Warehouses and small plants move palletised goods between floor-level stations all day. They want a driverless low-lift pallet truck that runs its forks under a pallet, lifts it just clear of the floor, carries it and sets it down, with nobody steering. People on foot share the aisles, so it must stop for them. The floors are indoor concrete, dry and dusty, at 5 to 40 °C. Staff must be able to charge a dead truck or push it aside. About 300 trucks are needed a year.

The pallets are 1200 mm deep and 1000 mm wide. Their top boards' underside is 100 mm above the floor. The two openings run from 75 to 350 mm each side of the centre line, and the bottom boards run lengthwise only. The charging station has two sprung contacts.

| Target or limit | Value |
|---|---|
| Payload | 1000 kg, centred 600 mm from the fork heel |
| Fork length under the pallet | at least 1050 mm |
| Pallet carried above the floor | at least 90 mm |
| Time for the full lift | 6 s at most |
| Travel speed, laden | at least 1.0 m/s |
| Lasting ramp, laden | 2.5 % |
| Floor edges, crossed while moving | 4 mm |
| Length x width x height | 1700 x 820 x 430 mm at most |
| Turning radius, unladen | 1450 mm at most |
| Mass | 230 kg at most |
| Supply and running time | 48 V, 6 h a charge |
| Charger contacts | 63 and 89 mm above the floor; docking within 40 mm sideways |
| Safety | ISO 3691-4; a 70 mm leg is seen when travelling body first |

# The design

**What 1000 kg does to a 230 kg truck**

I allow 200 kg for the truck, so it weighs 11.8 kN laden. With driven wheels 150 mm ahead of the heel and load rollers 990 mm behind it, the rollers take 750/1140 of the payload, or 6.5 kN. With their share of the truck that is 3.5 kN a fork, rising to 3.6 kN as the lift draws the rollers inward. The drive carries about 4.6 kN.

**Choosing the layout**

| Question | Chosen | Alternative, and why it loses |
|---|---|---|
| Carrying the load | rollers in the fork tips | Counterweight: centred 250 mm ahead of wheels at the heel, it needs 1000 x 600 / 250 = 2400 kg |
| What rises | forks only | Body and forks: the safety scanners would rise 110 mm with the load |
| Drive | two hub drives under one swivel | Two fixed wheels: the rollers cannot swivel, so a tight turn moves the drive sideways and scrubs it. One steered wheel: it scrubs at standstill and needs a steering motor |
| Lift | two rams beside the drive | One central ram of the same area is 35 mm thick; the drive's sweep leaves 7 mm before the heel plate |

**Forks that fit a 100 mm gap**

The fork top is 95 mm above the floor. Each fork is 184 wide, from 116 to 300 mm off the centre line, so it clears the pallet's blocks by 41 and 50 mm. It is a 6 mm channel with two 10 mm ribs. With the payload bearing at 600 mm, the moment is 3.5 kN x 390 mm plus 15 kN of rod force x 16 mm, or 1.6 kN m. Over a section modulus of about 23,900 mm³ that gives 67 MPa, and about 70 with the rod's pull.

**Pushing the rollers down as the heel rises**

A bell crank in each heel is held down by a roller in a level track on the chassis. As the fork rises 110 mm, the crank pushes a rod, which swings a rocker down at the tip. Equal 135 and 36 mm arms keep the fork level. The rod force peaks at the start: 3.5 kN x 135 / 32.2 = 15 kN. Fine threads on the rod set the level.

Two 80 mm rollers in a tandem carrier share each tip's load, so a floor edge meets half of it at a time.

**Lifting 10.6 kN with friction**

Payload and fork frame weigh 10.6 kN; guides and seals may add 4.3 kN when the load sits 100 mm aside (an estimate to test). Two 25 mm rams give 982 mm² x 16 MPa = 15.7 kN. The pack's 1.3 l/min raises them at 22 mm/s, and its check valve holds the load. Ball seats at both ends let each ram follow the weldments.

Two 25 mm posts guide the heel. At the top stop, the relief valve's 20 MPa puts 9.8 kN into each post bracket. A cross wall ties the bracket to the floor plate.

**Driving and steering with the same two motors**

Each wheel has a 1.27 N m motor and a 20:1 reducer at 92 %, giving 23 N m. At 75 mm radius the pair pushes 620 N. A 2.5 % ramp takes 295 N, and rolling at an assumed 2 % takes 235 N. At 3000 rpm the speed is 1.18 m/s. Two 12.7 kN bearings carry each wheel's 2.3 kN.

Running the wheels against each other steers with 312 N x 180 mm = 56 N m, of which a friction collar takes 21. The crossed roller ring is rated 50.9 kN static. The axle rocks 3 degrees each way to keep both tyres down, and sprung castors 558 mm apart steady the body.

The spring-applied brakes give 2 x 2.5 x 20 / 0.075 = 1330 N, which stops the laden truck from full speed in about 0.63 m on the level and 0.8 m down the 2.5 % ramp.

**Seeing people**

A safety scanner in each front corner looks through a 10 mm slit, 104 mm above the floor. Each sees about 207 degrees, less the shadow of a 4 mm post in the slit. At full speed their field is 1 m long; whether that covers the 0.8 m stop and the reaction before it has to be worked out, or the field lengthened. Forks first, people are sensed only by a range sensor in each tip, so the safety controller allows 0.3 m/s. Stop button, scanners and tip sensors cut the lift's feed and brake the truck under power.

**Making 300 a year**

That number pays for laser programs and weld jigs, but not for press tools or castings. Only the treads are moulded.

| Pieces | Material | Process and what it asks |
|---|---|---|
| Chassis and fork plates | S355, 4 to 15 mm | laser, bend, weld; pivots and posts reamed in line afterwards |
| Deck, console, backrest, fork noses, scanner corner plates | S235, 3 to 6 mm | laser, bend, weld |
| Shell | DC01, 1.5 mm | laser, bend, weld, coat |
| Push rods, link pins | 42CrMo4 | turned from bar; pins hardened and ground |
| Axle block, guide blocks | S355 | sawn bar, bored |
| Rams; glands | C45, chromed; phosphor bronze | turned; rams ground |
| Crank tracks | 450 HB wear steel | laser, slot milled |
| Treads | TPU | injection moulded on primed steel |
| Charging strips; their block | brass; acetal | sawn bar; milled |

Motors, reducers, brakes, bearings, battery, power pack, drives, controllers, sensors and castors are bought.

**Lines that must move**

The hub drives' two cables rise through the swivel and lie in a coil that winds as it steers. Fork cables arch in a loop between clips on bridge and heel plate. The oil hoses run under the bridge, above the wheels, and restrictors at the rams slow the forks if one bursts.

**Putting it together and keeping it running**

1. Weld, ream and coat the chassis and fork frame.
2. Build the drive unit on the bench and raise it into the bridge; fit gear, collar and angle sensor from above.
3. Fit rams, tracks, guide blocks and posts.
4. Pin the linkages into the forks, slide the frame in, and tighten the guide blocks on their posts.
5. Fit castors, scanners, battery, pack and electronics; fill and bleed.
6. Lower the shell and dowel on the deck, which keeps the navigation lidar's heading.

To change a tyre, the axle's cables are unplugged at the servo drives and it is dropped out below; the tyre then comes off on its own rim with the gearbox shut. A side socket takes a hand charger, or 24 V to release the brakes.

**Check against the brief**

| Target | Verdict |
|---|---|
| Payload 1000 kg | to be tested; 15.7 kN of lift against 14.9 needed, of which 4.3 is estimated friction; above 5.1 the rams must grow |
| Fork under the pallet | met, 1184 mm from the backrest to the tip against 1050 |
| Pallet above the floor | met, 205 - 100 = 105 mm against 90 |
| Lift time | met, 110 / 22 = 5 s of 6 |
| Speed | met, 1.18 m/s against 1.0 |
| Ramp | met if rolling takes the assumed 2 %, 530 of 620 N |
| 4 mm edge | to be tested; a pair of load rollers asks 3.6 kN x 17.4 / 36 = 1.7 kN, the drives peak at 1.6, and the truck's motion must give the rest |
| Size | met, about 1505 x 734 x 385 mm within 1700 x 820 x 430 |
| Turning radius | met, about 1310 mm about the rollers, of 1450 |
| Mass | to be tested; 200 kg is an estimate |
| 48 V, 6 h | to be tested; 1440 Wh allows 240 W on average, and laden travel takes 235 N x 1.18 m/s = 277 W at the wheels; the share of stops and empty runs must be worked out, or the battery enlarged |
| Charger contacts | met; strips at 63 and 89 mm reach 55 mm each side, for 40 |
| ISO 3691-4, 70 mm leg | ISO 3691-4 not met, as a person can be missed forks first and one brake closing alone can turn the swivel; the rest and the leg are to be tested |
| Dry dust, 5 to 40 °C | not shown; the wheel bearings are sealed, but grilles and scan slits are open. The motors' heat at 40 °C has to be worked out, and dust on the scanners tested |
| Dead truck | to be tested; the side socket charges at up to 7.5 A, and pushing it laden takes 235 N plus the gears' drag, still to be measured |

**What I accept, and what stays open**

- From rest the truck climbs only about 2.5 mm, so it backs off first from a higher edge.
- Forks first, a person between the two tip beams is not seen; so far the low speed is the only answer. Before release, safety-rated wide-angle sensors must replace the beams and cover the pallet's full width between them, narrowing to its openings only in a marked zone where the forks run in; whether they fit the noses and see past the pallet's blocks has to be worked out.
- If one brake closes alone, it turns the swivel with 667 N x 90 mm = 60 N m, which the collar cannot hold. Planned stops are therefore made under power; a sudden battery trip leaves the brakes alone. Before release, the swivel needs a spring-applied brake of its own that holds more than these 60 N m; its place and mass have to be worked out, and the side socket must release it too. The model still has the tip beams and lacks this swivel brake.
- The collar's spring must be reset as the collar wears; how often is to be tested.
- The scanners' mounting sizes need confirming with their supplier before release.

design.py (build123d, millimetres) builds the pieces and their assembly, and ends with product, the parts list, where each made piece names the folder of its shop programs. Its other words: bodies: what moves as one, the first standing still; joins: how the copies of a body hold; joints: a tree, each at 0 in the pose drawn; stops: copies that meet at the end of a range; loops: pins that close a linkage; couples: gears, screws, belts and cables; rolls: how it runs on the floor; springs: their two ends; cables: drawn only; order: each copy with the way it comes from, and how far; show: about six seconds of the product at work; along: threaded on before the wire is fixed; carries: the load of its use; yearly: how many are made in a year; spec: the ratings, loads, sizes and flows of such a product; drives: what moves each axis; tools: tool points with their payload. Part 1 of 5:

FILE: design.py
"""Driverless low-lift pallet truck, 1000 kg. x runs from the fork heel to the tips; the front is the body end, left is -y."""
from functools import cache
from math import asin, atan2, cos, degrees, dist, hypot, radians, sin, tan

from build123d import *


SIDES = (-1, 1)  # left, right
PAYLOAD = 1000
LOAD_CENTRE = 600
LIFT = 110
RUN_GAP = 4  # between the shell and the fork frame that rises past it

# Shell, deck and console
SHELL_T, SHELL_LOW, SHELL_TOP = 1.5, 110, 278
BODY_FRONT, BODY_REAR = -302, RUN_GAP + SHELL_T
FRONT_HALF, BODY_HALF, REAR_HALF = 200, 367, 330
CORNER_X, STEP_FROM, STEP_TO = -253, -96, -72
CORNER_TURN = degrees(atan2(BODY_HALF - FRONT_HALF, CORNER_X - BODY_FRONT))
NOTCH_X, NOTCH_Z = -136, 210
SHELL_SCREW_Y, SHELL_SCREW_Z = 175, 117
SHELL_GAP = 3  # to the welded chassis, at the sides and behind
GRILLE_X, GRILLE_Y, GRILLE_RADII, GRILLE_SLOT, FAN_HOLES = -181, 248, (22, 29, 36), 3.5, 71.5
SPEAKER_H = 12  # a flat one, over the battery
DISPLAY_AT, DISPLAY_SIZE, DISPLAY_STUD = (-94, -254), (36, 72), 12
DECK_FRONT, DECK_REAR, DECK_HALF, DECK_T = -272, -2, 197, 3
DECK_TOP = SHELL_TOP + DECK_T
CONSOLE_FRONT, CONSOLE_REAR, CONSOLE_HALF, CONSOLE_CHAMFER, CONSOLE_TOP = -92, -9, 105, 22, 347
GUARD_FRONT, GUARD_HALF, GUARD_WING, GUARD_WING_L = -245, 43, 19, 120
GUARD_RIB_X, GUARD_RIB_Y, GUARD_RIB_H = -150, 30, 14
SWITCH_X, SWITCH_Y, PANEL_HOLE = -46, 75, 22.3
AERIAL_Y, AERIAL_Z, AERIAL_LEAN = 60, 322, 28
SERVICE_Z, SERVICE_D, SERVICE_DEPTH = 298, 20, 10  # socket for a hand charger and a brake release lead, in the console's right wall
LIDAR_X, LIDAR_D, LIDAR_H, LIDAR_PCD = -172, 68, 56, 50
SEAT_D, SEAT_H, SEAT_FLOOR = 136, 7, 4
DOWEL_X, DOWEL_D, DOWEL_L, LIDAR_PIN_D, LIDAR_PIN_L, DOWEL_PLAY = -104, 8, 95, 3, 10, 0.1  # they keep the lidar's heading when the deck is refitted

# Chassis
SKIRT_T, SKIRT_R, SKIRT_LOW, SKIRT_FRONT_TOP, SKIRT_TOP = 4, 5, 15, 133, 275
SKIRT_INSET = (SHELL_T, SHELL_T + 2, *[SHELL_T + SHELL_GAP] * 3)  # from the shell's outside: front, chamfer, side, step, rear
SKIRT_FRONT = BODY_FRONT + SHELL_T
SLOT_LOW, SLOT_TOP, SLOT_Y, SLOT_X = 84, 109, 258, -208
SLIT_H, SLIT_Y, SLIT_X, SLIT_POST = 10, 132, -140, 4  # each slot runs on under the shell's edge, so that its scanner sees a leg at the nose
STRIP_L, STRIP_W, STRIP_T, STRIP_SUNK, STRIP_HEIGHTS, STRIP_SCREW_Y = 110, 15, 8, 2, (63, 89), 45
BLOCK_L, BLOCK_H, BLOCK_T, BLOCK_SCREW_Y = 216, 54, 6, 99
STRIP_POCKET = (STRIP_L + 8, STRIP_W + 0.2, 3.5)
LUG_T, LUG_L, SLEEVE_D = 0.8, 18, 7
LENS_T, LENS_W, LENS_PROUD, LENS_SCREWS = 12, 14, 2, ((-271.5, 264), (-216, 354.5))
LAMP_L, LAMP_T, LAMP_H = 50, 2, 8  # on the back of the lens, over the scanner's case
SCANNER_W, SCANNER_H, SCAN_H = 80, 86, 60  # safety laser scanner Leuze RSL 230: width, height, and scan plane over its base
CASE_H, CASE_R, NECK_D, HOOD_D, SCANNER_HOLES, SCANNER_TAP = 42, 8, 62, 76, 52, 10  # its case, its optics hood and the four M5 in its base
SCANNER_ALONG, SCANNER_IN, SCANNER_GAP, LENS_GAP = 120, 49.5, 2, 1  # its axis from the chamfer, and its room to steel and to the lens
SCANNER_Z = SLOT_TOP - SLIT_H / 2 - SCAN_H  # it scans in the middle of the slit
HOOD_HOLE, HOOD_MOUTH = HOOD_D + 2 * SCANNER_GAP, 48  # the hood rises through the shelf
HANGER_ALONG, HANGER_IN, HANGER_RIM, HANGER_L = 50, 10, 8, 35  # three standoffs hang its bracket under corner plate and lug
SHIM_T = 1  # on each standoff; other shims level the scan plane
M12_Z, M12_BLOCK, M12_STUB, M12_PLUG_D, M12_PLUG_L = 28, 17, 11, 15, 45  # its swivelling socket and the lead's plug, M12 x 1 to IEC 61076-2-101
SIDE_SCREW_X, SIDE_SCREW_Z = -22, (110, 136)
LIMIT_T = 5  # the lift sensors stand 2 clear of the guide blocks
FLOOR_Z, FLOOR_T, FLOOR_REAR = 19, 12, -13
FLOOR_TOP = FLOOR_Z + FLOOR_T
BAY_HALF, BULKHEAD_T, BULKHEAD_REAR = 138, 10, -80
BRIDGE_Z, BRIDGE_T, BRIDGE_HOLE, BRIDGE_SEAT = 182, 12, 132, 2
BRIDGE_TOP = BRIDGE_Z + BRIDGE_T
BRIDGE_NECK, BRIDGE_REAR = 82, -20  # the fork cables loop beside the neck
SHELF_Z, SHELF_T, SHELF_REAR = 112, 10, BULKHEAD_REAR - BULKHEAD_T
SHELF_TOP = SHELF_Z + SHELF_T
TRAY_X, TRAY_Y, TRAY_HOLES = -185, 254, (80, 192)  # battery on the right, power pack on the left
WINDOW_SIZE = (146, 62)  # in the shelf, over the converter
PLINTH_T, PLINTH_REAR = 10, -112  # it lifts the battery over the right scanner's hood
PLINTH_TOP = SHELF_TOP + PLINTH_T
CASTOR_X, CASTOR_Y, CASTOR_HOLES, CASTOR_D, CASTOR_W, CASTOR_TRAIL, CASTOR_ROOM = -139, 279, 48, 50, 25, 17, 47  # it swings between scanner and cross wall
CORNER_PLATE_T = 4
WALL_SHOULDER, CRANK_WINDOW = 294, 56  # of the cross walls
HOSE_GATE_X, HOSE_GATE_Z = -268, 138  # the bulkheads' open corner

# Forks
FORK_L, FORK_W, FORK_Y, FORK_T, FORK_R, FORK_LOW, FORK_TOP = 1200, 184, 208, 6, 8, 13, 95
FORK_UNDER = FORK_TOP - FORK_T  # the forks are 600 over both: for pallets 1000 and more wide
RISE_X, NOSE_X, NOSE_LOW = 900, 1025, 20
NOSE_L, NOSE_STRAIGHT, NOSE_TIP, NOSE_R, NOSE_DROP, NOSE_DEPTH, BAND_T = FORK_L - NOSE_X, 22, 52, 36, 2.5, 50, 4
PLUG_X, PLUG_D = 50, 40
LAMP_X, LAMP_Z, LAMP_HOLES, TIP_SENSOR_Z = 105, -36, 56, -18  # in the nose, from its top plate
HEEL_T, HEEL_HALF, HEEL_TOP = 10, 318, SHELL_TOP - SHELL_T - RUN_GAP - LIFT
BACKREST_X, BACKREST_T, BACKREST_HALF = BODY_REAR + RUN_GAP, 6, 326
PALLET_SWITCH_Z, PALLET_HOLE = 54, -80  # it looks at the pallet's middle block
RIB_T, RIB_Y, RIB_LOW = 10, 66.5, 48

# Lift
RAM_X, RAM_Y, RAM_D, CHROME = -42, 146, 25, 0.025
SADDLE_T, SADDLE_L, SADDLE_W, GUSSET_T = 8, 52, 80, 10
SADDLE_Z = HEEL_TOP - SADDLE_T
WASHER_D, WASHER_R, WASHER_H, CUP_H, CUP_D = 17, 12, 5.1, 3.5, 14.5  # ball washer and cup, DIN 6319 C 8.4 and D 9.6, between ram and saddle
POCKET_D, POCKET_DEPTH = 17.5, 4.5
RAM_LOW, RAM_TOP = 18.5, SADDLE_Z - WASHER_H + POCKET_DEPTH
BALL_R, BALL_Z, RAM_SEAT_D, RAM_SEAT_BORE, RAM_SEAT_H = 31, FLOOR_TOP + 26, 54, 41, 7  # the barrel's ball shoulder, and the ring that it rocks in
BARREL_D, BARREL_BORE, BARREL_FOOT, BARREL_FLAT, BARREL_FLOAT, BARREL_TOP = 48, 27, 40, 17.5, 0.75, 148
FLAT_TOP = FLOOR_TOP + 1.5  # the flat's end stays off the floor plate
PORT_Z, PORT_TURN, PORT_DEPTH, ELBOW_REACH, ELBOW_RISE = 112, 32, 7, 40, 21
UNION_D, UNION_PITCH, UNION_FLATS, UNION_L, UNION_GRIP, OIL_BORE = 12, 1.5, 14, 14, 8, 4  # 24 degree cone unions, ISO 8434-1 size 6 L
HOSE_D, HOSE_R, HOSE_END_L, HOSE_END_H = 8, 40, 38, 24
MANIFOLD_FRONT, PACK_PORT_Y, PACK_PORT_Z = -64, 58, (13, 37)  # from the middle of the pack's foot: the left and the right ram's port
CAP_D, CAP_T, CAP_THREAD, CAP_PITCH, CAP_THREAD_L, CAP_PILOT, CAP_DEPTH, RELIEF = 46, 5, 40, 1.5, 14, 37, 25, 3
ROD_SEAL_OD, ROD_SEAL_H, ROD_SEAL_Z, WIPER_H = 33, 5, -2, 4  # from the barrel's top
O_RING_BORE, O_RING_CORD, O_RING_Z = 33, 2, -21
POST_X, POST_Y, POST_D, POST_FOOT, POST_PLAY = -32, 283, 25, 20, 0.1
BRACKET_T = 15
GUIDE_L, GUIDE_W, GUIDE_SCREW_Y, GUIDE_SCREW_Z = 48, 63, 23, (50, 140)
GUIDE_FACE, GUIDE_SEAT_Y, GUIDE_SEAT_R, KEY_HOLE = POST_X + GUIDE_L / 2, 238, 11, 16  # the blocks' milled seats in the heel plate; holes for their screws and key
GUIDE_H = SKIRT_TOP - BRACKET_T - LIFT - FLOOR_TOP
PLAY = 0.04  # off every shaft that runs in a bush
LEAD_IN = 0.5
EDGE_BREAK = 0.3  # brushed onto the cut edges of sheets that hands meet and that are too large to tumble
END_PLAY = 0.6  # between a circlip and a welded plate
PIVOT_PLAY = 1.5  # between a pivot's circlip and its fork rib
M6 = 0.01  # dowels are this much over their reamed holes
K5, N7, SLIDE = 0.01, 0.02, 0.02  # ball bearings are C3: the ring that turns is tight on its shaft or in its wheel, and the other one slides

# Linkage
ARM_X, ARM_Z, SHORT_ARM = 135, 6, 36
ROLLER_D, ROLLER_W, ROLLER_PITCH, ROLLER_CORE = 80, 70, 90, 64
CRANK_AT, ROCKER_AT = (55, 66), (855, ROLLER_D / 2 - ARM_Z)
CRANK_LEAN, ROCKER_LEAN = 24, 29  # of the short arms, toward the body
swing = lambda height: degrees(atan2(ARM_Z, ARM_X) + asin((height - ARM_Z) / hypot(ARM_X, ARM_Z)))  # of the rockers
CRANK_EYE = (-SHORT_ARM * sin(radians(CRANK_LEAN)), -SHORT_ARM * cos(radians(CRANK_LEAN)))
ROCKER_EYE = (-SHORT_ARM * sin(radians(ROCKER_LEAN)), SHORT_ARM * cos(radians(ROCKER_LEAN)))
ROD_FROM = (CRANK_AT[0] + CRANK_EYE[0], CRANK_AT[1] + CRANK_EYE[1])
ROD_TO = (ROCKER_AT[0] + ROCKER_EYE[0], ROCKER_AT[1] + ROCKER_EYE[1])
FOLLOWER_AT, FOLLOWER_D = (CRANK_AT[0] - ARM_X, CRANK_AT[1] + ARM_Z), 32
CARRIER_AT = (ROCKER_AT[0] + ARM_X, ROLLER_D / 2)
HUB_D, HUB_L, PIVOT_D, LINK_PIN_D = 32, 120, 20, 16
LINK_T, HUB_R, EYE_R, CARRIER_R = 10, 21, 15, 17
LUG_Y, CARRIER_Y, ARM_Y = 16, 42, 53
ROD_D, ROD_THREAD, ROD_PITCH, ROD_STUD, EYE_T, EYE_L, ROD_NUT_H = 25, 12, 1, 34, 20, 50, 10.8  # half a turn of an eye moves the fork's tip by 2
ROD_SPAN = dist(ROD_FROM, ROD_TO)
ROD_BODY = round(ROD_SPAN - 2 * (EYE_L + ROD_NUT_H + 4))
TRACK_FRONT, TRACK_T, TRACK_TOP, TRACK_SCREWS = -117, 20, 110, (-102, -66, -30)

# Drive unit
DRIVE_X, WHEEL_D, WHEEL_W, WHEEL_TRACK, RATIO = -150, 150, 40, 180, 20
AXLE_Z = WHEEL_D / 2
STEER_STOP, ROCK, ROCK_Z = 105, 3, 50
AXLE_L, AXLE_W, AXLE_LOW, AXLE_TOP, AXLE_BOLTS, AXLE_BORE, WELL_D, SPIGOT_DEPTH = 96, 64, -48, 71.3, 74, 74, 44, 14
YOKE_Z, YOKE_D, YOKE_T, CHEEK_T, CHEEK_R = 148, 132, 12, 12, 20
CHEEK_X = AXLE_L / 2 + 2
ROCK_PIN_PCD = 30
RING_BORE, RING_OD, RING_W, RING_PITCH, RING_INNER_PCD, RING_OUTER_PCD = 80, 165, 22, 124, 97, 148
RING_TOP, RING_SEAT = BRIDGE_Z + BRIDGE_SEAT, RING_OD + 0.1
RING_Z = RING_TOP - RING_W
YOKE_ANGLES, GEAR_ANGLES = (54, 90, 126, 234, 270, 306), (18, 162, 198, 342)
DOG_T, BUFFER_R, BUFFER_D, BUFFER_H = 12, 96, 20, 16
BUFFER_TURN = STEER_STOP + degrees(asin((DOG_T + BUFFER_D) / 2 / BUFFER_R))
MODULE, GEAR_TEETH, PINION_TEETH, TEETH_Z, TEETH_W, BACKLASH = 1, 110, 30, 196, 8, 0.1
PINION_W, PINION_HUB, PINION_TOP = 6, 16, 210
DRUM_D, COLLAR_Z, COLLAR_T, COLLAR_WALL = 106, TEETH_Z + TEETH_W, 10, 6  # the steering's friction collar grips a drum on the ring gear
COLLAR_NIP = 0.1  # it is cut this much under the drum, so that it bears all round
DRUM_TOP = COLLAR_Z + COLLAR_T + 0.5
COLLAR_SCREW_R, ANCHOR_R, ANCHOR_L, JAW_GAP, JAW_HALF, JAW_ROOT_R = 68, 76, 30, 12, 20, 6
SPRING_WIRE, SPRING_D, SPRING_COILS, SPRING_FREE, SPRING_L = 2.5, 13, 7, 37, 28  # 49 N/mm, 440 N
WIDE_D, WIDE_T = 15, 1  # washers ISO 7093 M5
PINION_X = DRIVE_X - MODULE * (GEAR_TEETH + PINION_TEETH) / 2
SENSOR_Z, SENSOR_FEET, SENSOR_PCD, SENSOR_T, SENSOR_SHAFT = 221, 72, 26, 2, 6
# Stations along a hub drive, outward from the middle of the axle
S_BRAKE, S_SHIELD, S_HOUSING, S_FLANGE, S_STACK, S_HUB, S_WALL, S_REDUCER, S_END, S_HUB_END, S_CAP, S_RIM, S_OUT = 7, 22, 28, 40, 41, 58, 65.5, 74, 101, 106, 110, 111, 116
S_BEARINGS, WHEEL_BEARING = (69, 91), (80, 100, 10)
SPACER_L = S_BEARINGS[1] - S_BEARINGS[0] - WHEEL_BEARING[2]
MOTOR_OD, MOTOR_STACK, ROTOR_BORE, SHIELD_D, BRAKE_D, CORE_D, RIM_BORE, CAP_BOSS = 70, 18, 40, 84, 68, 134, 126, 100
SHIELD_PCD, BRAKE_PCD, REDUCER_PCD, OUTPUT_PCD, RIM_PCD = 77, 60, 71, 31.5, 115
OUTPUT_SCREWS, RIM_SCREWS, HUB_SCREWS = 8, 6, 3
LEAD_D, LEAD_R, LEAD_EXIT, LEAD_HOLE = 5, 30, 37, 14  # the motor's leads step outward in the end shield, round the brake
SOCKET_PLATE_D, SOCKET_PLATE_T, SOCKET_PCD, SOCKET_Y, SOCKET_THREAD, SOCKET_DEPTH, PLUG_TOP = 58, 4, 51, 12.5, 16, 8, 38

# Electrics
PILLAR_X, PILLAR_Y, PILLAR_H, PLATE_T = (-242, -84), 134, 40, 2.5
PLATE_TOP = BRIDGE_TOP + PILLAR_H + PLATE_T
BATTERY_SIZE, BATTERY_X = (160, 170, 130), -172
MOUNT_H, STRAP_W, STRAP_T, PAD_T, PAD_GAP = 15, 24, 1.5, 3, 2
UNIT_X, UNIT_Y, POWER_X, POWER_PITCH, SERVO_X, SERVO_Y, CONVERTER_X, CONVERTER_Y = -174, 93, -274, 70, -45, 40, -195, 195
SLIM_X, SLIM_Y = -244, 88  # precharge unit and charging diode
BOARD_L, BOARD_W, BOARD_T, BOARD_HOLES, BOARD_LIFT = 124, 70, 1.6, (116, 62), 6
BOARD_PLUGS = {"supply": (-42, 27), "right corner": (-28, 27), "computer": (-11, 27), "beacon": (6, 27), "right lamp": (20, 27), "display bus": (55, 0),
               "left corner": (-46, -27), "fan": (-35, -27), "pack": (-19, -27), "lift supply": (-3, -27), "display": (8, -27), "left lamp": (19, -27), "lift sensor": (32, -27), "pallet": (46, -27)}
BUSH_BORE, BUSH_HOLE, BUSH_RIM, CHARGE_X = 11, 14, 17, -280  # cable bushes, and where the charging leads pass the bulkheads
CLAMP_T, CLAMP_W, CLAMP_D = 1.2, 10, 7  # P-clips
LOOP_X, LOOP_Y, LOOP_Z = -83, 92, 120  # the fork cables' clips on bridge and heel plate
COIL_X, COIL_R, COIL_PITCH, COIL_LOW = -90, 39, 20, 233  # the drive unit's cables: their clips, and their coil over the swivel
HOSE_CLIP_X, HOSE_Y, HOSE_Z = -200, 118, BRIDGE_Z - CLAMP_T - HOSE_D / 2  # the oil hoses run under the bridge, over the wheels' sweep
CLIP_X, FORK_CABLE_Z = (200, 480, 760), (49.5, 54.5)
WALL_CLIP_Y, WALL_CLIP_Z, CLIP_RISE = (180, POST_Y), 171, 4  # the lift switch leads' clips on the cross walls, and a lead's height in its clip
PLATE_CLIP_X, LEAD_PITCH, FEED_CLIP_AT = -86, 3.2, (-119, 55)  # clips under the electronics plate keep the leads that pass the ring gear off it
X, Y, Z = Vector(1, 0, 0), Vector(0, 1, 0), Vector(0, 0, 1)
ON_BASE = (Align.CENTER, Align.CENTER, Align.MIN)
BELOW = (Align.CENTER, Align.CENTER, Align.MAX)
PITCH = {2: 0.4, 3: 0.5, 4: 0.7, 5: 0.8, 6: 1, 8: 1.25, 10: 1.5, 12: 1.75}
CIRCLIPS = {16: (15.2, 1, 3.7, 2.2, 1.7, 3.4, 3.3), 20: (19, 1.2, 4, 2.6, 2, 4, 3.6), 40: (37.5, 1.75, 6, 4.4, 2.5, 5, 5.6)}  # DIN 471: groove, thickness, lug, back, hole, lug width, gap
CLEAR = {3: 3.4, 4: 4.5, 5: 5.5, 6: 6.6, 8: 9, 10: 11}


# ---- Sketch and feature helpers

def at(point, way=Z, x_dir=None):
    """A place whose z axis points along way."""
    return Plane(origin=point, x_dir=x_dir, z_dir=way).location


def polar(r, angle):
    return r * cos(radians(angle)), r * sin(radians(angle))


def bolt_circle(pcd, count, start=0):
    return [polar(pcd / 2, start + k * 360 / count) for k in range(count)]


def grid(dx, dy, x=0, y=0):
    return [(x + i * dx / 2, y + j * dy / 2) for i in SIDES for j in SIDES]


def level(points, z, way=Z):
    """Places on a level face that looks along way."""
    return [at((x, y, z), way, X) for x, y in points]


def outline(*corners):
    """A polygon through (x, y) or (x, y, corner radius)."""
    with BuildSketch() as sketch:
        Polygon(*[c[:2] for c in corners], align=None)
        for c in corners:
            if len(c) > 2 and c[2]:
                fillet(sketch.vertices().sort_by_distance(c[:2])[0], c[2])
    return sketch.sketch


def shifted(path, by):
    """The polyline moved to its right, by one size or by one for each leg."""
    ways = [(Vector(b) - Vector(a)).normalized() for a, b in zip(path, path[1:])]
    sizes = by if isinstance(by, tuple) else (by,) * len(ways)
    starts = [Vector(p) + w.cross(Z) * s for p, w, s in zip(path, ways, sizes)]
    meets = [p + u * ((q - p).cross(v).Z / u.cross(v).Z) for p, u, q, v in zip(starts, ways, starts[1:], ways[1:])]
    return [(p.X, p.Y) for p in (starts[0], *meets, Vector(path[-1]) + ways[-1].cross(Z) * sizes[-1])]


def bent(path, right, left):
    """The polyline with one corner radius where it turns right and another where it turns left."""
    turns = [(Vector(b) - Vector(a)).cross(Vector(c) - Vector(b)).Z for a, b, c in zip(path, path[1:], path[2:])]
    return [path[0], *[(*p, right if turn < 0 else left) for p, turn in zip(path[1:], turns)], path[-1]]


def strip(path, t, r):
    """The section of a sheet that is bent along the path with inside radius r; the metal lies to the right."""
    return outline(*bent(path, r + t, r), *bent(shifted(path, t), r, r + t)[::-1])


def lever(r0, end, r1):
    """Two circles, at the origin and at end, and what lies between their tangents."""
    way, half = degrees(atan2(end[1], end[0])), 90 - degrees(asin((r0 - r1) / hypot(*end)))
    rim = lambda centre, r, s: Vector(centre) + Vector(polar(r, way + s * half))
    with BuildSketch() as sketch:
        Polygon(rim((0, 0), r0, -1), rim(end, r1, -1), rim(end, r1, 1), rim((0, 0), r0, 1), align=None)
        Circle(r0)
        with Locations(end):
            Circle(r1)
    return sketch.sketch


def turned(outside, inside=(), edge=LEAD_IN):
    """The half section of a turned piece. Steps are (diameter, from z, to z), in rising z; outer corners get a lead-in."""
    low, high = outside[0][1], outside[-1][2]
    bore = [(0, low, inside[0][1]), *inside, (0, inside[-1][2], high)] if inside else [(0, low, high)]
    path = [(d / 2, z) for d, *ends in outside for z in ends] + [(d / 2, z) for d, *ends in bore if ends[0] < ends[1] for z in ends][::-1]
    points = []
    for a, b, c in zip(path[-1:] + path, path, path[1:] + path[:1]):
        back, on = Vector(a) - Vector(b), Vector(c) - Vector(b)
        if b[0] and on.cross(back).Z > 0 and min(back.length, on.length) > 2 * edge + 0.4:
            points += [Vector(b) + back.normalized() * edge, Vector(b) + on.normalized() * edge]
        else:
            points.append(Vector(b))
    with BuildSketch(Plane.XZ) as sketch:
        Polygon(*points, align=None)
    return sketch.sketch


def holes(places, d, depth):
    """Holes that go in against each place's z axis."""
    with Locations(*places):
        Cylinder(d / 2, depth, align=BELOW, mode=Mode.SUBTRACT)


def seats(places, d, depth):
    """Reamed holes with a lead-in at both ends."""
    holes(places, d, depth)
    with Locations(*places, *[p * at((0, 0, -depth), -Z) for p in places]):
        Cone(d / 2, d / 2 + LEAD_IN, LEAD_IN, align=BELOW, mode=Mode.SUBTRACT)


def blind_threads(places, d, depth, fine=None):
    """Tapped holes, drilled three pitches deeper than the thread."""
    pitch = fine or PITCH[d]
    holes(places, d, depth)
    holes(places, d - pitch, depth + 3 * pitch)


def sunk_holes(places, d, depth):
    """Clearance holes, countersunk for ISO 10642."""
    holes(places, CLEAR[d], depth)
    with Locations(*places):
        Cone(d / 2, 1.12 * d, 0.62 * d, align=BELOW, mode=Mode.SUBTRACT)


def break_edges(sheet, t):
    """Chamfers the edges where a sheet's two faces meet its outline and cut-outs; round holes are left out."""
    normals = {}
    for face in sheet.faces():
        for edge in face.edges():
            normals.setdefault(edge, []).append(face.normal_at(edge @ 0.5))
    chamfer([edge for edge, ways in normals.items() if ways[0].dot(ways[-1]) < 0.5 and not edge.is_closed and abs(edge.length - t) > 0.01], EDGE_BREAK)


def involute(teeth, hobbed):
    """A spur gear's outline, 20 degree pressure angle, with a tooth on +x; or that of its blank."""
    pitch = MODULE * teeth / 2
    base, root, tip = pitch * cos(radians(20)), pitch - 1.25 * MODULE, pitch + MODULE
    unrolled = lambda r: degrees((t := (max(r / base, 1) ** 2 - 1) ** 0.5) - atan2(t, 1))
    half = lambda r: 90 / teeth - degrees(BACKLASH / 2 / pitch) + unrolled(pitch) - unrolled(r)
    flank = (root, pitch - MODULE / 2, pitch + MODULE / 4, tip)
    with BuildSketch() as sketch:
        if hobbed:
            Polygon(*[polar(r, k * 360 / teeth + s * half(r)) for k in range(teeth) for s in SIDES for r in flank[::-s]], align=None)
        else:
            Circle(tip)
    return sketch.sketch


def plan(inset=(0,) * 5, rear=BODY_REAR):
    """The body's outline from the left rear corner round the front, moved inward."""
    half = [(BODY_FRONT, FRONT_HALF), (CORNER_X, BODY_HALF), (STEP_FROM, BODY_HALF), (STEP_TO, REAR_HALF), (rear, REAR_HALF)]
    return shifted([(x, -y) for x, y in half[::-1]] + half, inset[:0:-1] + inset)


@cache
def room():
    """The floor area inside the skirt."""
    return outline(*bent(shifted(plan(SKIRT_INSET), SKIRT_T), SKIRT_R, SKIRT_R + SKIRT_T))


def fitted(*corners):
    """A polygon, trimmed to the inside of the skirt."""
    return outline(*corners) & room()


# ---- Where things sit

def on_chamfer(s, along, inward, z):
    """A place behind a front chamfer, with x along it toward the corner."""
    return Pos(BODY_FRONT, s * FRONT_HALF, z) * Rot(0, 0, s * CORNER_TURN) * Pos(along, -s * inward, 0)


SWIVEL = Pos(DRIVE_X, 0, 0)
AXLE = Pos(DRIVE_X, 0, AXLE_Z)
HUBS = [at((DRIVE_X, 0, AXLE_Z), Y * s, X * -s) for s in SIDES]  # z outward, y up
NOSES = [Pos(NOSE_X, s * FORK_Y, FORK_UNDER) * Rot(0, NOSE_DROP, 0) for s in SIDES]
BARRELS = [Pos(RAM_X, s * RAM_Y, 0) * Rot(0, 0, 180 + s * PORT_TURN) for s in SIDES]  # x toward the port
ELBOWS = [b * Pos(ELBOW_REACH, 0, PORT_Z + ELBOW_RISE) for b in BARRELS]
ROD_SLOPE = degrees(atan2(ROD_TO[1] - ROD_FROM[1], ROD_TO[0] - ROD_FROM[0]))
RODS = [Pos(ROD_FROM[0], s * FORK_Y, ROD_FROM[1]) * Rot(0, -ROD_SLOPE, 0) for s in SIDES]
ROLLERS = [at((CARRIER_AT[0] + e * ROLLER_PITCH / 2, s * FORK_Y, CARRIER_AT[1]), Y, X) for s in SIDES for e in SIDES]
BUFFERS = [(DRIVE_X + x, y) for x, y in (polar(BUFFER_R, s * BUFFER_TURN) for s in SIDES)]
CROSS_WALLS = [Pos(BULKHEAD_REAR - BULKHEAD_T / 2, 0, 0) * Rot(0, 0, turn) for turn in (180, 0)]
PILLARS = [(x, s * PILLAR_Y) for x in PILLAR_X for s in SIDES]
TRAY = grid(*TRAY_HOLES, TRAY_X, TRAY_Y)
LEFT_TRAY = [(x, -y) for x, y in TRAY]
CASTOR_SCREWS = grid(CASTOR_HOLES, CASTOR_HOLES, CASTOR_X, CASTOR_Y)
CORNER_SCANNERS = [on_chamfer(s, SCANNER_ALONG, SCANNER_IN, SCANNER_Z) * Rot(0, 0, -s * 90) for s in SIDES]  # x toward its back
M12_SOCKETS = [scanner * at(((SCANNER_W + M12_BLOCK) / 2, 0, M12_Z), Y * -s, X) for scanner, s in zip(CORNER_SCANNERS, SIDES)]  # both turned inboard
M12_PLUGS = [socket * Pos(0, 0, M12_BLOCK / 2 + 1) for socket in M12_SOCKETS]
CORNER_LAMPS = [on_chamfer(s, SCANNER_ALONG, SCANNER_IN - SCANNER_W / 2 - LENS_GAP + LAMP_T / 2, SLOT_LOW + LENS_T - LAMP_H / 2) for s in SIDES]
by_scanner = lambda along, inward: tuple((CORNER_SCANNERS[1] * Pos(inward, along, 0)).position)[:2]  # in plan, on the right
SCANNER_SCREWS = [by_scanner(*hole) for hole in grid(SCANNER_HOLES, SCANNER_HOLES)]
HANGERS = [*[by_scanner(-HANGER_ALONG, e * SCANNER_HOLES / 2) for e in SIDES], by_scanner(HANGER_ALONG, HANGER_IN)]
WINDOW = Pos(CONVERTER_X - 8, CONVERTER_Y + 1)
GRILLE_STUDS = [grid(FAN_HOLES, FAN_HOLES, GRILLE_X, s * GRILLE_Y) for s in SIDES]
HEEL_WAYS = [(s * (FORK_Y - FORK_W / 2 + 12), sum(FORK_CABLE_Z) / 2) for s in SIDES] + [(PALLET_HOLE, PALLET_SWITCH_Z - 2)]  # y, z
LIDAR_SCREWS, LIDAR_PINS = bolt_circle(LIDAR_PCD, 3), bolt_circle(LIDAR_PCD, 2, 90)
DOWELS = [(DOWEL_X, s * PILLAR_Y) for s in SIDES]
BLOCK_BACK = SKIRT_FRONT + SKIRT_T + BLOCK_T
BLOCK_Z = sum(STRIP_HEIGHTS) / 2
BOARD = Pos(UNIT_X, -UNIT_Y, PLATE_TOP + BOARD_LIFT)
BATTERY = Pos(BATTERY_X, TRAY_Y, PLINTH_TOP)
PACK = Pos(TRAY_X, -TRAY_Y, SHELF_TOP + MOUNT_H)
PACK_PORTS = [at((MANIFOLD_FRONT - UNION_L, PACK_PORT_Y, z), -X, Y) for z in PACK_PORT_Z]  # the tips of its two unions
HOSE_ENDS = [at(elbow.position, Z, -X) for elbow in ELBOWS] + [PACK * port for port in PACK_PORTS]  # z from the union, x toward the hose
HOSE_X = HOSE_ENDS[-1].position.X - HOSE_END_H
AERIAL = at((CONSOLE_FRONT, AERIAL_Y, AERIAL_Z), -X, Y) * Rot(0, 0, -AERIAL_LEAN)
SERVICE = at((SWITCH_X, CONSOLE_HALF, SERVICE_Z), Y, X)
# P-clips: z away from the face that they sit on, x toward the screw
COIL_CLAMPS = [at((COIL_X, s * SERVO_Y, PLATE_TOP), Z, Y * -s) for s in SIDES]
BRIDGE_CLAMPS = [at((LOOP_X, s * LOOP_Y, BRIDGE_TOP), Z, Y * -s) for s in SIDES]
HEEL_CLAMPS = [at((-HEEL_T, s * LOOP_Y, LOOP_Z), -X, Y * -s) for s in SIDES]
FEED_CLAMP = at((*FEED_CLIP_AT, PLATE_TOP - PLATE_T), -Z, Y)
PIPE_CLAMPS = [at((HOSE_CLIP_X, s * HOSE_Y, BRIDGE_Z), -Z, Y * -s) for s in SIDES] + [at((HOSE_X, POWER_PITCH / 2, BRIDGE_Z), -Z, X)]

# Cased units: length over the feet, width, height, and their plugs as (x, y, z, the way each one faces)
PLUG_H = 6
CASES = {
    "computer": (124, 64, 34, [(x, 32, z, Y) for z in (9, 24) for x in (-36, -12, 12, 36)] + [(-24, 32, 9, Y)]),
    "safety": (124, 64, 34, [(x, 32, z, Y) for z in (9, 24) for x in range(-42, 43, 12)] + [(x, -32, 24, -Y) for x in (30, 42)]),
    "radio": (100, 60, 20, [(x, -30, 12, -Y) for x in (-20, 20)]),
    "servo": (76, 44, 58, [(0, 22, PILLAR_H + PLATE_T + CLAMP_T + CLAMP_D / 2, Y), *[(x, 22, 28, Y) for x in (-16, 0, 16)], (0, 0, 58, Z)]),  # motor, 48 V, safety, CAN, brake release
    "converter": (110, 54, 34, [(-32, y, 34, Z) for y in (-15, 0, 15)]),
    "contactor": (66, 44, 40, [(-11, -8, 40, Z), (11, -8, 40, Z), (-7, 12, 40, Z), (7, 12, 40, Z)]),
    "fuse": (66, 44, 24, [(x, y, 24, Z) for x in (11, -11) for y in (-10, 10)]),
    "distributor": (66, 44, 26, [(x, y, 26, Z) for x in (-14, 0, 14) for y in (-14, 0, 14)] + [(-21, -14, 16, -X)] + [(21, y, 16, X) for y in (-14, 14)]),
    "precharge": (76, 14, 30, [(x, 0, 30, Z) for x in (-17, 0, 17)]),
    "diode": (76, 14, 30, [(x, 0, 30, Z) for x in (-17, 17)]),
}
ACROSS = Rot(0, 0, 90)
UNITS = {
    "Computer": ("computer", Pos(UNIT_X, UNIT_Y, BRIDGE_TOP)),
    "Safety controller": ("safety", Pos(UNIT_X, -UNIT_Y, BRIDGE_TOP) * Rot(0, 0, 180)),
    "Left servo": ("servo", Pos(SERVO_X, -SERVO_Y, BRIDGE_TOP) * ACROSS),
    "Right servo": ("servo", Pos(SERVO_X, SERVO_Y, BRIDGE_TOP) * ACROSS),
    "Distributor": ("distributor", Pos(POWER_X, -1.5 * POWER_PITCH, BRIDGE_TOP) * ACROSS),
    "Main contactor": ("contactor", Pos(POWER_X, -0.5 * POWER_PITCH, BRIDGE_TOP) * ACROSS),
    "Charge contactor": ("contactor", Pos(POWER_X, 0.5 * POWER_PITCH, BRIDGE_TOP) * ACROSS),
    "Fuse": ("fuse", Pos(POWER_X, 1.5 * POWER_PITCH, BRIDGE_TOP) * ACROSS),
    "Precharge unit": ("precharge", Pos(SLIM_X, -SLIM_Y, BRIDGE_TOP) * ACROSS),
    "Charging diode": ("diode", Pos(SLIM_X, SLIM_Y, BRIDGE_TOP) * ACROSS),
    "24 V converter": ("converter", Pos(CONVERTER_X, -CONVERTER_Y, FLOOR_TOP)),
    "12 V converter": ("converter", Pos(CONVERTER_X, CONVERTER_Y, FLOOR_TOP)),
    "Radio": ("radio", Pos(UNIT_X, UNIT_Y, PLATE_TOP) * Rot(0, 0, 180)),
}
FOOT_T, FOOT_L = 3, 12
BRIDGE_UNITS = list(UNITS)[:10]
BATTERY_PLUGS = [(-92, -62, 100, -Y), (-92, -62, 80, -Y), (-92, -62, 66, -Y), (-92, -62, 54, -Y), (-90, -42, 112, Z)]  # plus, minus, the main switch's two, CAN
PACK_PLUGS = [(-25, 72, 90, Z), (5, 72, 90, Z)]  # power; valve and pressure


def feet(*names):
    """Where the screws of these cased units stand."""
    spots = [(UNITS[n][1] * Pos(s * (CASES[UNITS[n][0]][0] - FOOT_L) / 2, 0, 0)).position for n in names for s in SIDES]
    return [(p.X, p.Y) for p in spots]


def clamp_screws(places, d=CLAMP_D, z=0):
    """Where the screws of these P-clips stand, at z over the face."""
    return [place * Pos(d / 2 + 8, 0, z) for place in places]


def both_sides(points):
    return [(x, s * y) for s in SIDES for x, y in points]


def paired(z):
    """Places for a flat plate that lies on the right as drawn and on the left turned over."""
    return [Pos(0, 0, z) * Rot(180, 0, 0), Pos(0, 0, z)]


def in_fork(centre, *offsets):
    """Places in both forks, about an axis through centre (x, z), at these distances from the fork's middle."""
    return [Pos(centre[0], s * FORK_Y + y, centre[1]) for s in SIDES for y in offsets or (0,)]


def outward(centre, y):
    """Places on that axis at y to each side of each fork's middle, facing away from it."""
    return [at((centre[0], s * FORK_Y + e * y, centre[1]), Y * e, X) for s in SIDES for e in SIDES]


def on_hubs(points, s, way=Z):
    return [hub * place for hub in HUBS for place in level(points, s, way)]


ALONG_Y = Rot(-90, 0, 0)


# ---- Chassis

def make_skirt(brushed=True):
    bay, bay_top = BAY_HALF + BULKHEAD_T, BRIDGE_TOP - SKIRT_T
    with BuildPart() as skirt:
        extrude(Pos(0, 0, SKIRT_LOW) * strip(plan(SKIRT_INSET, BODY_REAR - SHELL_T - SHELL_GAP), SKIRT_T, SKIRT_R), SKIRT_TOP - SKIRT_LOW)
        low_front = outline((BODY_FRONT, SKIRT_FRONT_TOP), (NOTCH_X - 24, SKIRT_FRONT_TOP, 10), (NOTCH_X - 8, SKIRT_TOP), (BODY_FRONT, SKIRT_TOP))
        extrude(Plane.XZ * low_front, BODY_HALF, both=True, mode=Mode.SUBTRACT)
        bay_front = outline((-bay - 10, SKIRT_FRONT_TOP), (bay + 10, SKIRT_FRONT_TOP), (bay, bay_top, 6), (-bay, bay_top, 6))
        extrude(Plane.YZ.offset(SKIRT_FRONT) * bay_front, SKIRT_T, dir=X)  # closes the drive bay to a box
        for s in SIDES:
            extrude(Pos(0, 0, SLOT_LOW) * corner_slot(s), SLOT_TOP - SLOT_LOW, mode=Mode.SUBTRACT)
            with BuildSketch(Plane.XY.offset(SLOT_TOP - SLIT_H)):  # the scan slit; a post at the slot's inner end ties the skirt together
                with Locations((BODY_FRONT, s * (SLIT_Y + SLOT_Y) / 2)):
                    Rectangle(CORNER_X - BODY_FRONT, SLOT_Y - SLIT_Y, align=(Align.MIN, Align.CENTER))
                add(corner_slot(s, SLIT_POST), mode=Mode.SUBTRACT)
                add(corner_slot(s, end=SLIT_X))
            extrude(amount=SLIT_H, dir=Z, mode=Mode.SUBTRACT)
        with BuildSketch(Plane.YZ.offset(SKIRT_FRONT)):  # windows for the charging strips
            with Locations(*[(0, z) for z in STRIP_HEIGHTS]):
                RectangleRounded(STRIP_L + 4, STRIP_W + 4, 2)
        extrude(amount=SKIRT_T, mode=Mode.SUBTRACT)
        holes(block_screws(), CLEAR[4], SKIRT_T)
        holes(shell_screws(SKIRT_FRONT), 4, SKIRT_T)
        holes(side_screws(), CLEAR[4], SKIRT_T)
        if brushed:
            break_edges(skirt, SKIRT_T)
    return skirt.part


def corner_slot(s, more=0, end=SLOT_X):
    """The plan of the slot that wraps a front corner; its ends are square to the skirt."""
    along = Vector(CORNER_X - BODY_FRONT, BODY_HALF - FRONT_HALF).normalized()
    start = Vector(BODY_FRONT, FRONT_HALF) + along * ((SLOT_Y - FRONT_HALF) / along.Y - more)
    a, b, x = start - along.cross(Z) * 5, start + along.cross(Z) * 25, end + more
    return outline(*[(u, s * v) for u, v in ((a.X, a.Y), (b.X, b.Y), (x, BODY_HALF - 25), (x, BODY_HALF + 5), (a.X, BODY_HALF + 5))])


def block_screws(x=SKIRT_FRONT, way=-X):
    return [at((x, s * BLOCK_SCREW_Y, z), way) for s in SIDES for z in STRIP_HEIGHTS]


def shell_screws(x=BODY_FRONT):
    return [at((x, s * SHELL_SCREW_Y, SHELL_SCREW_Z), -X) for s in SIDES]


def side_screws():
    return [at((SIDE_SCREW_X, s * (REAR_HALF - SKIRT_INSET[-1]), z), Y * s) for s in SIDES for z in SIDE_SCREW_Z]


def make_floor_plate():
    castor_x, castor_y, ram_y = CASTOR_X + CASTOR_ROOM, CASTOR_Y - CASTOR_ROOM, RAM_Y - 32
    with BuildPart() as plate:
        extrude(fitted((BODY_FRONT, BAY_HALF), (RAM_X - 62, BAY_HALF, 30), (RAM_X - 22, ram_y, 20), (FLOOR_REAR, ram_y, 6), (FLOOR_REAR, BODY_HALF),
                       (STEP_TO - 14, BODY_HALF), (STEP_TO - 14, REAR_HALF + 9), (castor_x, REAR_HALF + 2.5), (castor_x, castor_y, 40), (BODY_FRONT, castor_y)), FLOOR_T / 2, both=True)
        with BuildSketch(Plane(BARRELS[1])):  # the barrel floats into line with its ram; a flat keeps it from turning
            Circle(BARREL_FOOT / 2 + BARREL_FLOAT)
            with Locations((-BARREL_FLAT - BARREL_FLOAT, 0)):
                Rectangle(BARREL_D, BARREL_D, align=(Align.MIN, Align.CENTER), mode=Mode.INTERSECT)
        extrude(amount=FLOOR_T / 2, both=True, mode=Mode.SUBTRACT)
        seats(level([(POST_X, POST_Y)], FLOOR_T / 2), POST_FOOT, FLOOR_T)
        holes(level([(x, FORK_Y) for x in TRACK_SCREWS], FLOOR_T / 2), CLEAR[10], FLOOR_T)
        holes(level(feet("12 V converter"), FLOOR_T / 2), 4, FLOOR_T)
    return plate.part


def make_bulkhead():
    front = SKIRT_FRONT + SKIRT_T
    with BuildPart() as plate:
        with BuildSketch(Plane.XZ):
            add(outline((front, FLOOR_TOP), (BULKHEAD_REAR, FLOOR_TOP), (BULKHEAD_REAR, BRIDGE_Z), (HOSE_GATE_X, BRIDGE_Z), (HOSE_GATE_X, HOSE_GATE_Z, 10), (front, HOSE_GATE_Z)))
            with Locations((front + 60, BLOCK_Z)):
                Circle(22, mode=Mode.SUBTRACT)  # hand hole
            with Locations((CHARGE_X, BLOCK_Z)):
                Circle(BUSH_HOLE / 2, mode=Mode.SUBTRACT)
            with Locations((front, SLOT_TOP - SLIT_H / 2)):
                RectangleRounded(2 * SLIT_H, SLIT_H, 3, mode=Mode.SUBTRACT)  # the scan slit passes
        extrude(amount=BULKHEAD_T / 2, both=True)
    return plate.part

def make_cross_wall():
    """Closes a side bay behind. It carries the floor plate under ram and track, and holds the post bracket down."""
    inner, top, step = BAY_HALF + BULKHEAD_T, SKIRT_TOP - BRACKET_T, (BODY_HALF - REAR_HALF) / (STEP_TO - STEP_FROM)
    outer = round(REAR_HALF + step * (STEP_TO - BULKHEAD_REAR) - (SKIRT_INSET[3] + SKIRT_T) * hypot(1, step) - 0.05, 1)  # to the skirt's step
    with BuildPart() as plate:
        with BuildSketch(Plane.YZ):
            add(outline((inner, FLOOR_TOP), (outer, FLOOR_TOP), (outer, top), (WALL_SHOULDER, top), (WALL_SHOULDER - 16, top - 14, 8), (FORK_Y, BRIDGE_TOP, 30), (inner, BRIDGE_TOP)))
            with Locations((FORK_Y, FLOOR_TOP)):
                RectangleRounded(CRANK_WINDOW, 2 * (SHELF_Z - FLOOR_TOP), 10, mode=Mode.SUBTRACT)  # track and bell crank pass
            with Locations(*[(POST_Y + e * GUIDE_SCREW_Y, z) for e in SIDES for z in GUIDE_SCREW_Z]):
                Circle(KEY_HOLE / 2, mode=Mode.SUBTRACT)  # the guide screws are set through these
        extrude(amount=BULKHEAD_T / 2, both=True)
    return plate.part


def ring_screws():
    return [(DRIVE_X + x, y) for x, y in bolt_circle(RING_OUTER_PCD, 10, 18)]


def sensor_feet():
    return [(PINION_X - 3, s * SENSOR_FEET / 2) for s in SIDES]


def make_bridge():
    half = BAY_HALF + BULKHEAD_T
    edge = [(SKIRT_FRONT + SKIRT_T, half, 4), (BULKHEAD_REAR + 4, half, 4), (BULKHEAD_REAR + 4, BRIDGE_NECK, 5), (BRIDGE_REAR, BRIDGE_NECK, 4)]
    with BuildPart() as plate:
        extrude(outline(*[(x, -y, r) for x, y, r in edge], *edge[::-1]), BRIDGE_T)
        holes(level([(DRIVE_X, 0)], BRIDGE_T), BRIDGE_HOLE, BRIDGE_T)
        holes(level([(DRIVE_X, 0)], 0, -Z), RING_SEAT, BRIDGE_SEAT)
        with Locations((DRIVE_X, 0, 0)):
            Cone(RING_SEAT / 2 + LEAD_IN, RING_SEAT / 2, LEAD_IN, align=ON_BASE, mode=Mode.SUBTRACT)
        sunk_holes(level(ring_screws(), BRIDGE_T), 5, BRIDGE_T)
        holes(level(feet(*BRIDGE_UNITS) + sensor_feet(), BRIDGE_T), 4, BRIDGE_T)
        holes(level(PILLARS, BRIDGE_T), 5, BRIDGE_T)
        holes(level(BUFFERS, BRIDGE_T), 8, BRIDGE_T)
        holes([Pos(0, 0, -BRIDGE_Z) * place for place in clamp_screws(BRIDGE_CLAMPS) + clamp_screws(PIPE_CLAMPS, HOSE_D)], 4, BRIDGE_T)
        seats(level(DOWELS, BRIDGE_T), DOWEL_D, BRIDGE_T)
        seats(level([(DRIVE_X + ANCHOR_R, 0)], BRIDGE_T), DOWEL_D, BRIDGE_T - BRIDGE_SEAT)
    return plate.part


@cache
def hood_room():
    """The opening round the scanner's hood, with a mouth toward the chamfer."""
    with BuildSketch() as sketch:
        with Locations(by_scanner(0, 0)):
            Circle(HOOD_HOLE / 2)
        add(outline(*[by_scanner(e * HOOD_MOUTH / 2, inward) for e, inward in ((-1, 0), (1, 0), (1, -SCANNER_IN), (-1, -SCANNER_IN))]))
    return sketch.sketch


def make_shelf():
    inner = BAY_HALF + BULKHEAD_T
    with BuildPart() as plate:
        with BuildSketch():
            add(fitted((BODY_FRONT, FRONT_HALF - 12), (BODY_FRONT + 14, FRONT_HALF - 12, 3), (BODY_FRONT + 14, inner), (SHELF_REAR, inner), (SHELF_REAR, BODY_HALF - 25), (STEP_FROM - 14, BODY_HALF - 15), (STEP_FROM - 14, BODY_HALF), (BODY_FRONT, BODY_HALF)))
            with Locations(WINDOW):
                RectangleRounded(*WINDOW_SIZE, 10, mode=Mode.SUBTRACT)  # way for the converter and the cables
            add(hood_room(), mode=Mode.SUBTRACT)
        extrude(amount=SHELF_T / 2, both=True)
        holes(level(CASTOR_SCREWS, SHELF_T / 2), 6, SHELF_T)
        holes(level(TRAY, SHELF_T / 2), 4, SHELF_T)
    return plate.part


def make_battery_plinth():
    """It lies under the battery and the straps' feet, and their screws hold it."""
    front, half = TRAY_X - (TRAY_HOLES[0] + STRAP_W) / 2, TRAY_HOLES[1] / 2 + 6
    with BuildPart() as plate:
        with BuildSketch():
            with Locations(((front + PLINTH_REAR) / 2, TRAY_Y)):
                RectangleRounded(PLINTH_REAR - front, 2 * half, 3)
            with Locations(WINDOW):
                RectangleRounded(*WINDOW_SIZE, 10, mode=Mode.SUBTRACT)
            add(hood_room(), mode=Mode.SUBTRACT)
        extrude(amount=PLINTH_T)
        holes(level(TRAY, PLINTH_T), CLEAR[4], PLINTH_T)
    return plate.part


def make_post_bracket():
    inner, front = POST_Y - 26, POST_X - 35
    with BuildPart() as plate:
        extrude(fitted((FLOOR_REAR, inner, 6), (FLOOR_REAR, BODY_HALF), (SHELF_REAR, BODY_HALF), (SHELF_REAR, WALL_SHOULDER), (front, WALL_SHOULDER, 6), (front, inner, 6)), BRACKET_T / 2, both=True)
        seats(level([(POST_X, POST_Y)], BRACKET_T / 2), POST_D, BRACKET_T)
    return plate.part


def make_corner_plate():
    """Inboard of the scanner. It lies level with the slot's sill; the seam between them is dressed flush for the lens."""
    near, far, rear = -SCANNER_W / 2 - SCANNER_GAP, -HANGER_ALONG - HANGER_RIM, SCANNER_HOLES / 2 + HANGER_RIM
    with BuildPart() as plate:
        extrude(fitted(by_scanner(near, -SCANNER_IN), (*by_scanner(near, rear), 3), (*by_scanner(far, rear), 6), by_scanner(far - 25, -SCANNER_IN)), CORNER_PLATE_T / 2, both=True)
        holes(level(LENS_SCREWS[:1], CORNER_PLATE_T / 2), CLEAR[3], CORNER_PLATE_T)
        holes(level(HANGERS[:2], CORNER_PLATE_T / 2), 5, CORNER_PLATE_T)
    return plate.part


def make_corner_lug():
    """Outboard of the scanner, level with the corner plate."""
    near, front, rear = SCANNER_W / 2 + SCANNER_GAP, -SCANNER_W / 4, HANGER_IN + HANGER_RIM
    with BuildPart() as lug:
        extrude(fitted((*by_scanner(near, front), 3), by_scanner(SCANNER_W, front), by_scanner(SCANNER_W, rear), (*by_scanner(near, rear), 3)), CORNER_PLATE_T / 2, both=True)
        holes(level(LENS_SCREWS[1:], CORNER_PLATE_T / 2), CLEAR[3], CORNER_PLATE_T)
        holes(level(HANGERS[2:], CORNER_PLATE_T / 2), 5, CORNER_PLATE_T)
    return lug.part


def make_corner_bracket():
    """The scanner stands on it, and comes out downward with it."""
    half, end = SCANNER_HOLES / 2 + HANGER_RIM, HANGER_ALONG + HANGER_RIM
    edge = ((-end, -half), (half, -half), (end, HANGER_IN - 6), (end, HANGER_IN + 6), (half, half), (-end, half))
    with BuildPart() as plate:
        extrude(outline(*[(*by_scanner(*corner), 6) for corner in edge]), CORNER_PLATE_T / 2, both=True)
        holes(level(SCANNER_SCREWS + HANGERS, CORNER_PLATE_T / 2), CLEAR[5], CORNER_PLATE_T)
    return plate.part


def make_corner_lens():
    with BuildPart() as lens:
        extrude(strip(plan(tuple(inset - LENS_PROUD for inset in SKIRT_INSET))[5:8], LENS_W, 2) & corner_slot(1, -0.5), LENS_T / 2, both=True)
        with BuildSketch():  # clears the scanner
            with Locations(by_scanner(0, 0)):
                RectangleRounded(SCANNER_W + 2 * LENS_GAP, SCANNER_W + 2 * LENS_GAP, CASE_R + LENS_GAP, rotation=CORNER_TURN)
        extrude(amount=LENS_T / 2, both=True, mode=Mode.SUBTRACT)
        holes(level(LENS_SCREWS, LENS_T / 2), 3, LENS_T)
    return lens.part


def make_charging_block():
    """Insulator, z toward the skirt."""
    rows = [z - BLOCK_Z for z in STRIP_HEIGHTS]
    with BuildPart() as block:
        Box(BLOCK_L, BLOCK_H, BLOCK_T, align=ON_BASE)
        with BuildSketch(Plane.XY.offset(BLOCK_T)):
            with Locations(*[(0, y) for y in rows]):
                RectangleRounded(*STRIP_POCKET)
        extrude(amount=-STRIP_SUNK, mode=Mode.SUBTRACT)
        holes(level([(s * STRIP_SCREW_Y, y) for s, y in zip(SIDES, rows)], BLOCK_T), CLEAR[4], BLOCK_T)
        holes(level([(-s * STRIP_SCREW_Y, y) for s, y in zip(SIDES, rows)], BLOCK_T), SLEEVE_D + 0.2, BLOCK_T)  # a brass sleeve leads the current from strip to lug
        holes(level([(s * BLOCK_SCREW_Y, y) for s in SIDES for y in rows], BLOCK_T), CLEAR[4], BLOCK_T)
    return block.part


def make_charging_strip():
    with BuildPart() as bar:
        Box(STRIP_L, STRIP_W, STRIP_T, align=ON_BASE)
        sunk_holes(level([(s * STRIP_SCREW_Y, 0) for s in SIDES], STRIP_T), 4, STRIP_T)
    return bar.part


def make_battery_strap():
    half, top, foot = BATTERY_SIZE[1] / 2 + 0.5 + STRAP_T, BATTERY_SIZE[2] + PAD_GAP + STRAP_T, TRAY_HOLES[1] / 2 + 7
    with BuildPart() as strap:
        extrude(Plane.YZ * strip([(-foot, STRAP_T), (-half, STRAP_T), (-half, top), (half, top), (half, STRAP_T), (foot, STRAP_T)], STRAP_T, STRAP_T), STRAP_W / 2, both=True)
        holes(level([(0, s * TRAY_HOLES[1] / 2) for s in SIDES], STRAP_T), CLEAR[4], STRAP_T)
    return strap.part


def make_electronics_plate():
    front, rear, half, bay = PILLAR_X[0] - 8, PILLAR_X[1] + 8, PILLAR_Y + 8, 54
    notch, ear = SLIM_X + 6, PILLAR_Y - 10  # the leads of the two slim units rise here
    edge = [(rear, half, 6), (front, half, 6), (front, ear, 6), (notch, ear, 4), (notch, bay, 6), (COIL_X - 8, bay, 12)]
    with BuildPart() as plate:
        extrude(outline(*edge, *[(x, -y, r) for x, y, r in edge[::-1]]), PLATE_T)
        holes(level(PILLARS, PLATE_T), CLEAR[5], PLATE_T)
        holes(level(DOWELS, PLATE_T), DOWEL_D + 2, PLATE_T)
        holes(level(feet("Radio"), PLATE_T) + [Pos(0, 0, PLATE_T - PLATE_TOP) * place for place in clamp_screws([*COIL_CLAMPS, FEED_CLAMP])], CLEAR[4], PLATE_T)
        holes(level(grid(*BOARD_HOLES, UNIT_X, -UNIT_Y), PLATE_T), CLEAR[3], PLATE_T)
    return plate.part


def make_io_board():
    with BuildPart() as board:
        Box(BOARD_L, BOARD_W, BOARD_T, align=ON_BASE)
        holes(level(grid(*BOARD_HOLES), BOARD_T), 3.2, BOARD_T)
    return board.part


# ---- Shell, deck and console

def make_shell_band(brushed=True):
    under, rear = SHELL_TOP - SHELL_T, BODY_REAR - SHELL_T
    with BuildPart() as band:
        extrude(Pos(0, 0, SHELL_LOW) * strip(plan(rear=rear), SHELL_T, SHELL_T), under - SHELL_LOW)
        extrude(Plane.XZ * outline((NOTCH_X, SHELL_LOW), (rear, SHELL_LOW), (rear, NOTCH_Z), (NOTCH_X, NOTCH_Z, 2)), BODY_HALF, both=True, mode=Mode.SUBTRACT)
        extrude(Plane.XZ * outline((rear, under), (rear - SHELL_T, under), (rear, under - SHELL_T)), BODY_HALF, both=True, mode=Mode.SUBTRACT)  # clears the top's bend
        holes(shell_screws(), CLEAR[4], SHELL_T)
        if brushed:
            break_edges(band, SHELL_T)
    return band.part


def hatch():
    """The opening under the console."""
    return outline(*[(x, y, 6) for x, y in ((CONSOLE_FRONT + 18, -96), (CONSOLE_REAR - 9, -96), (CONSOLE_REAR - 9, 96), (CONSOLE_FRONT + 18, 96))])
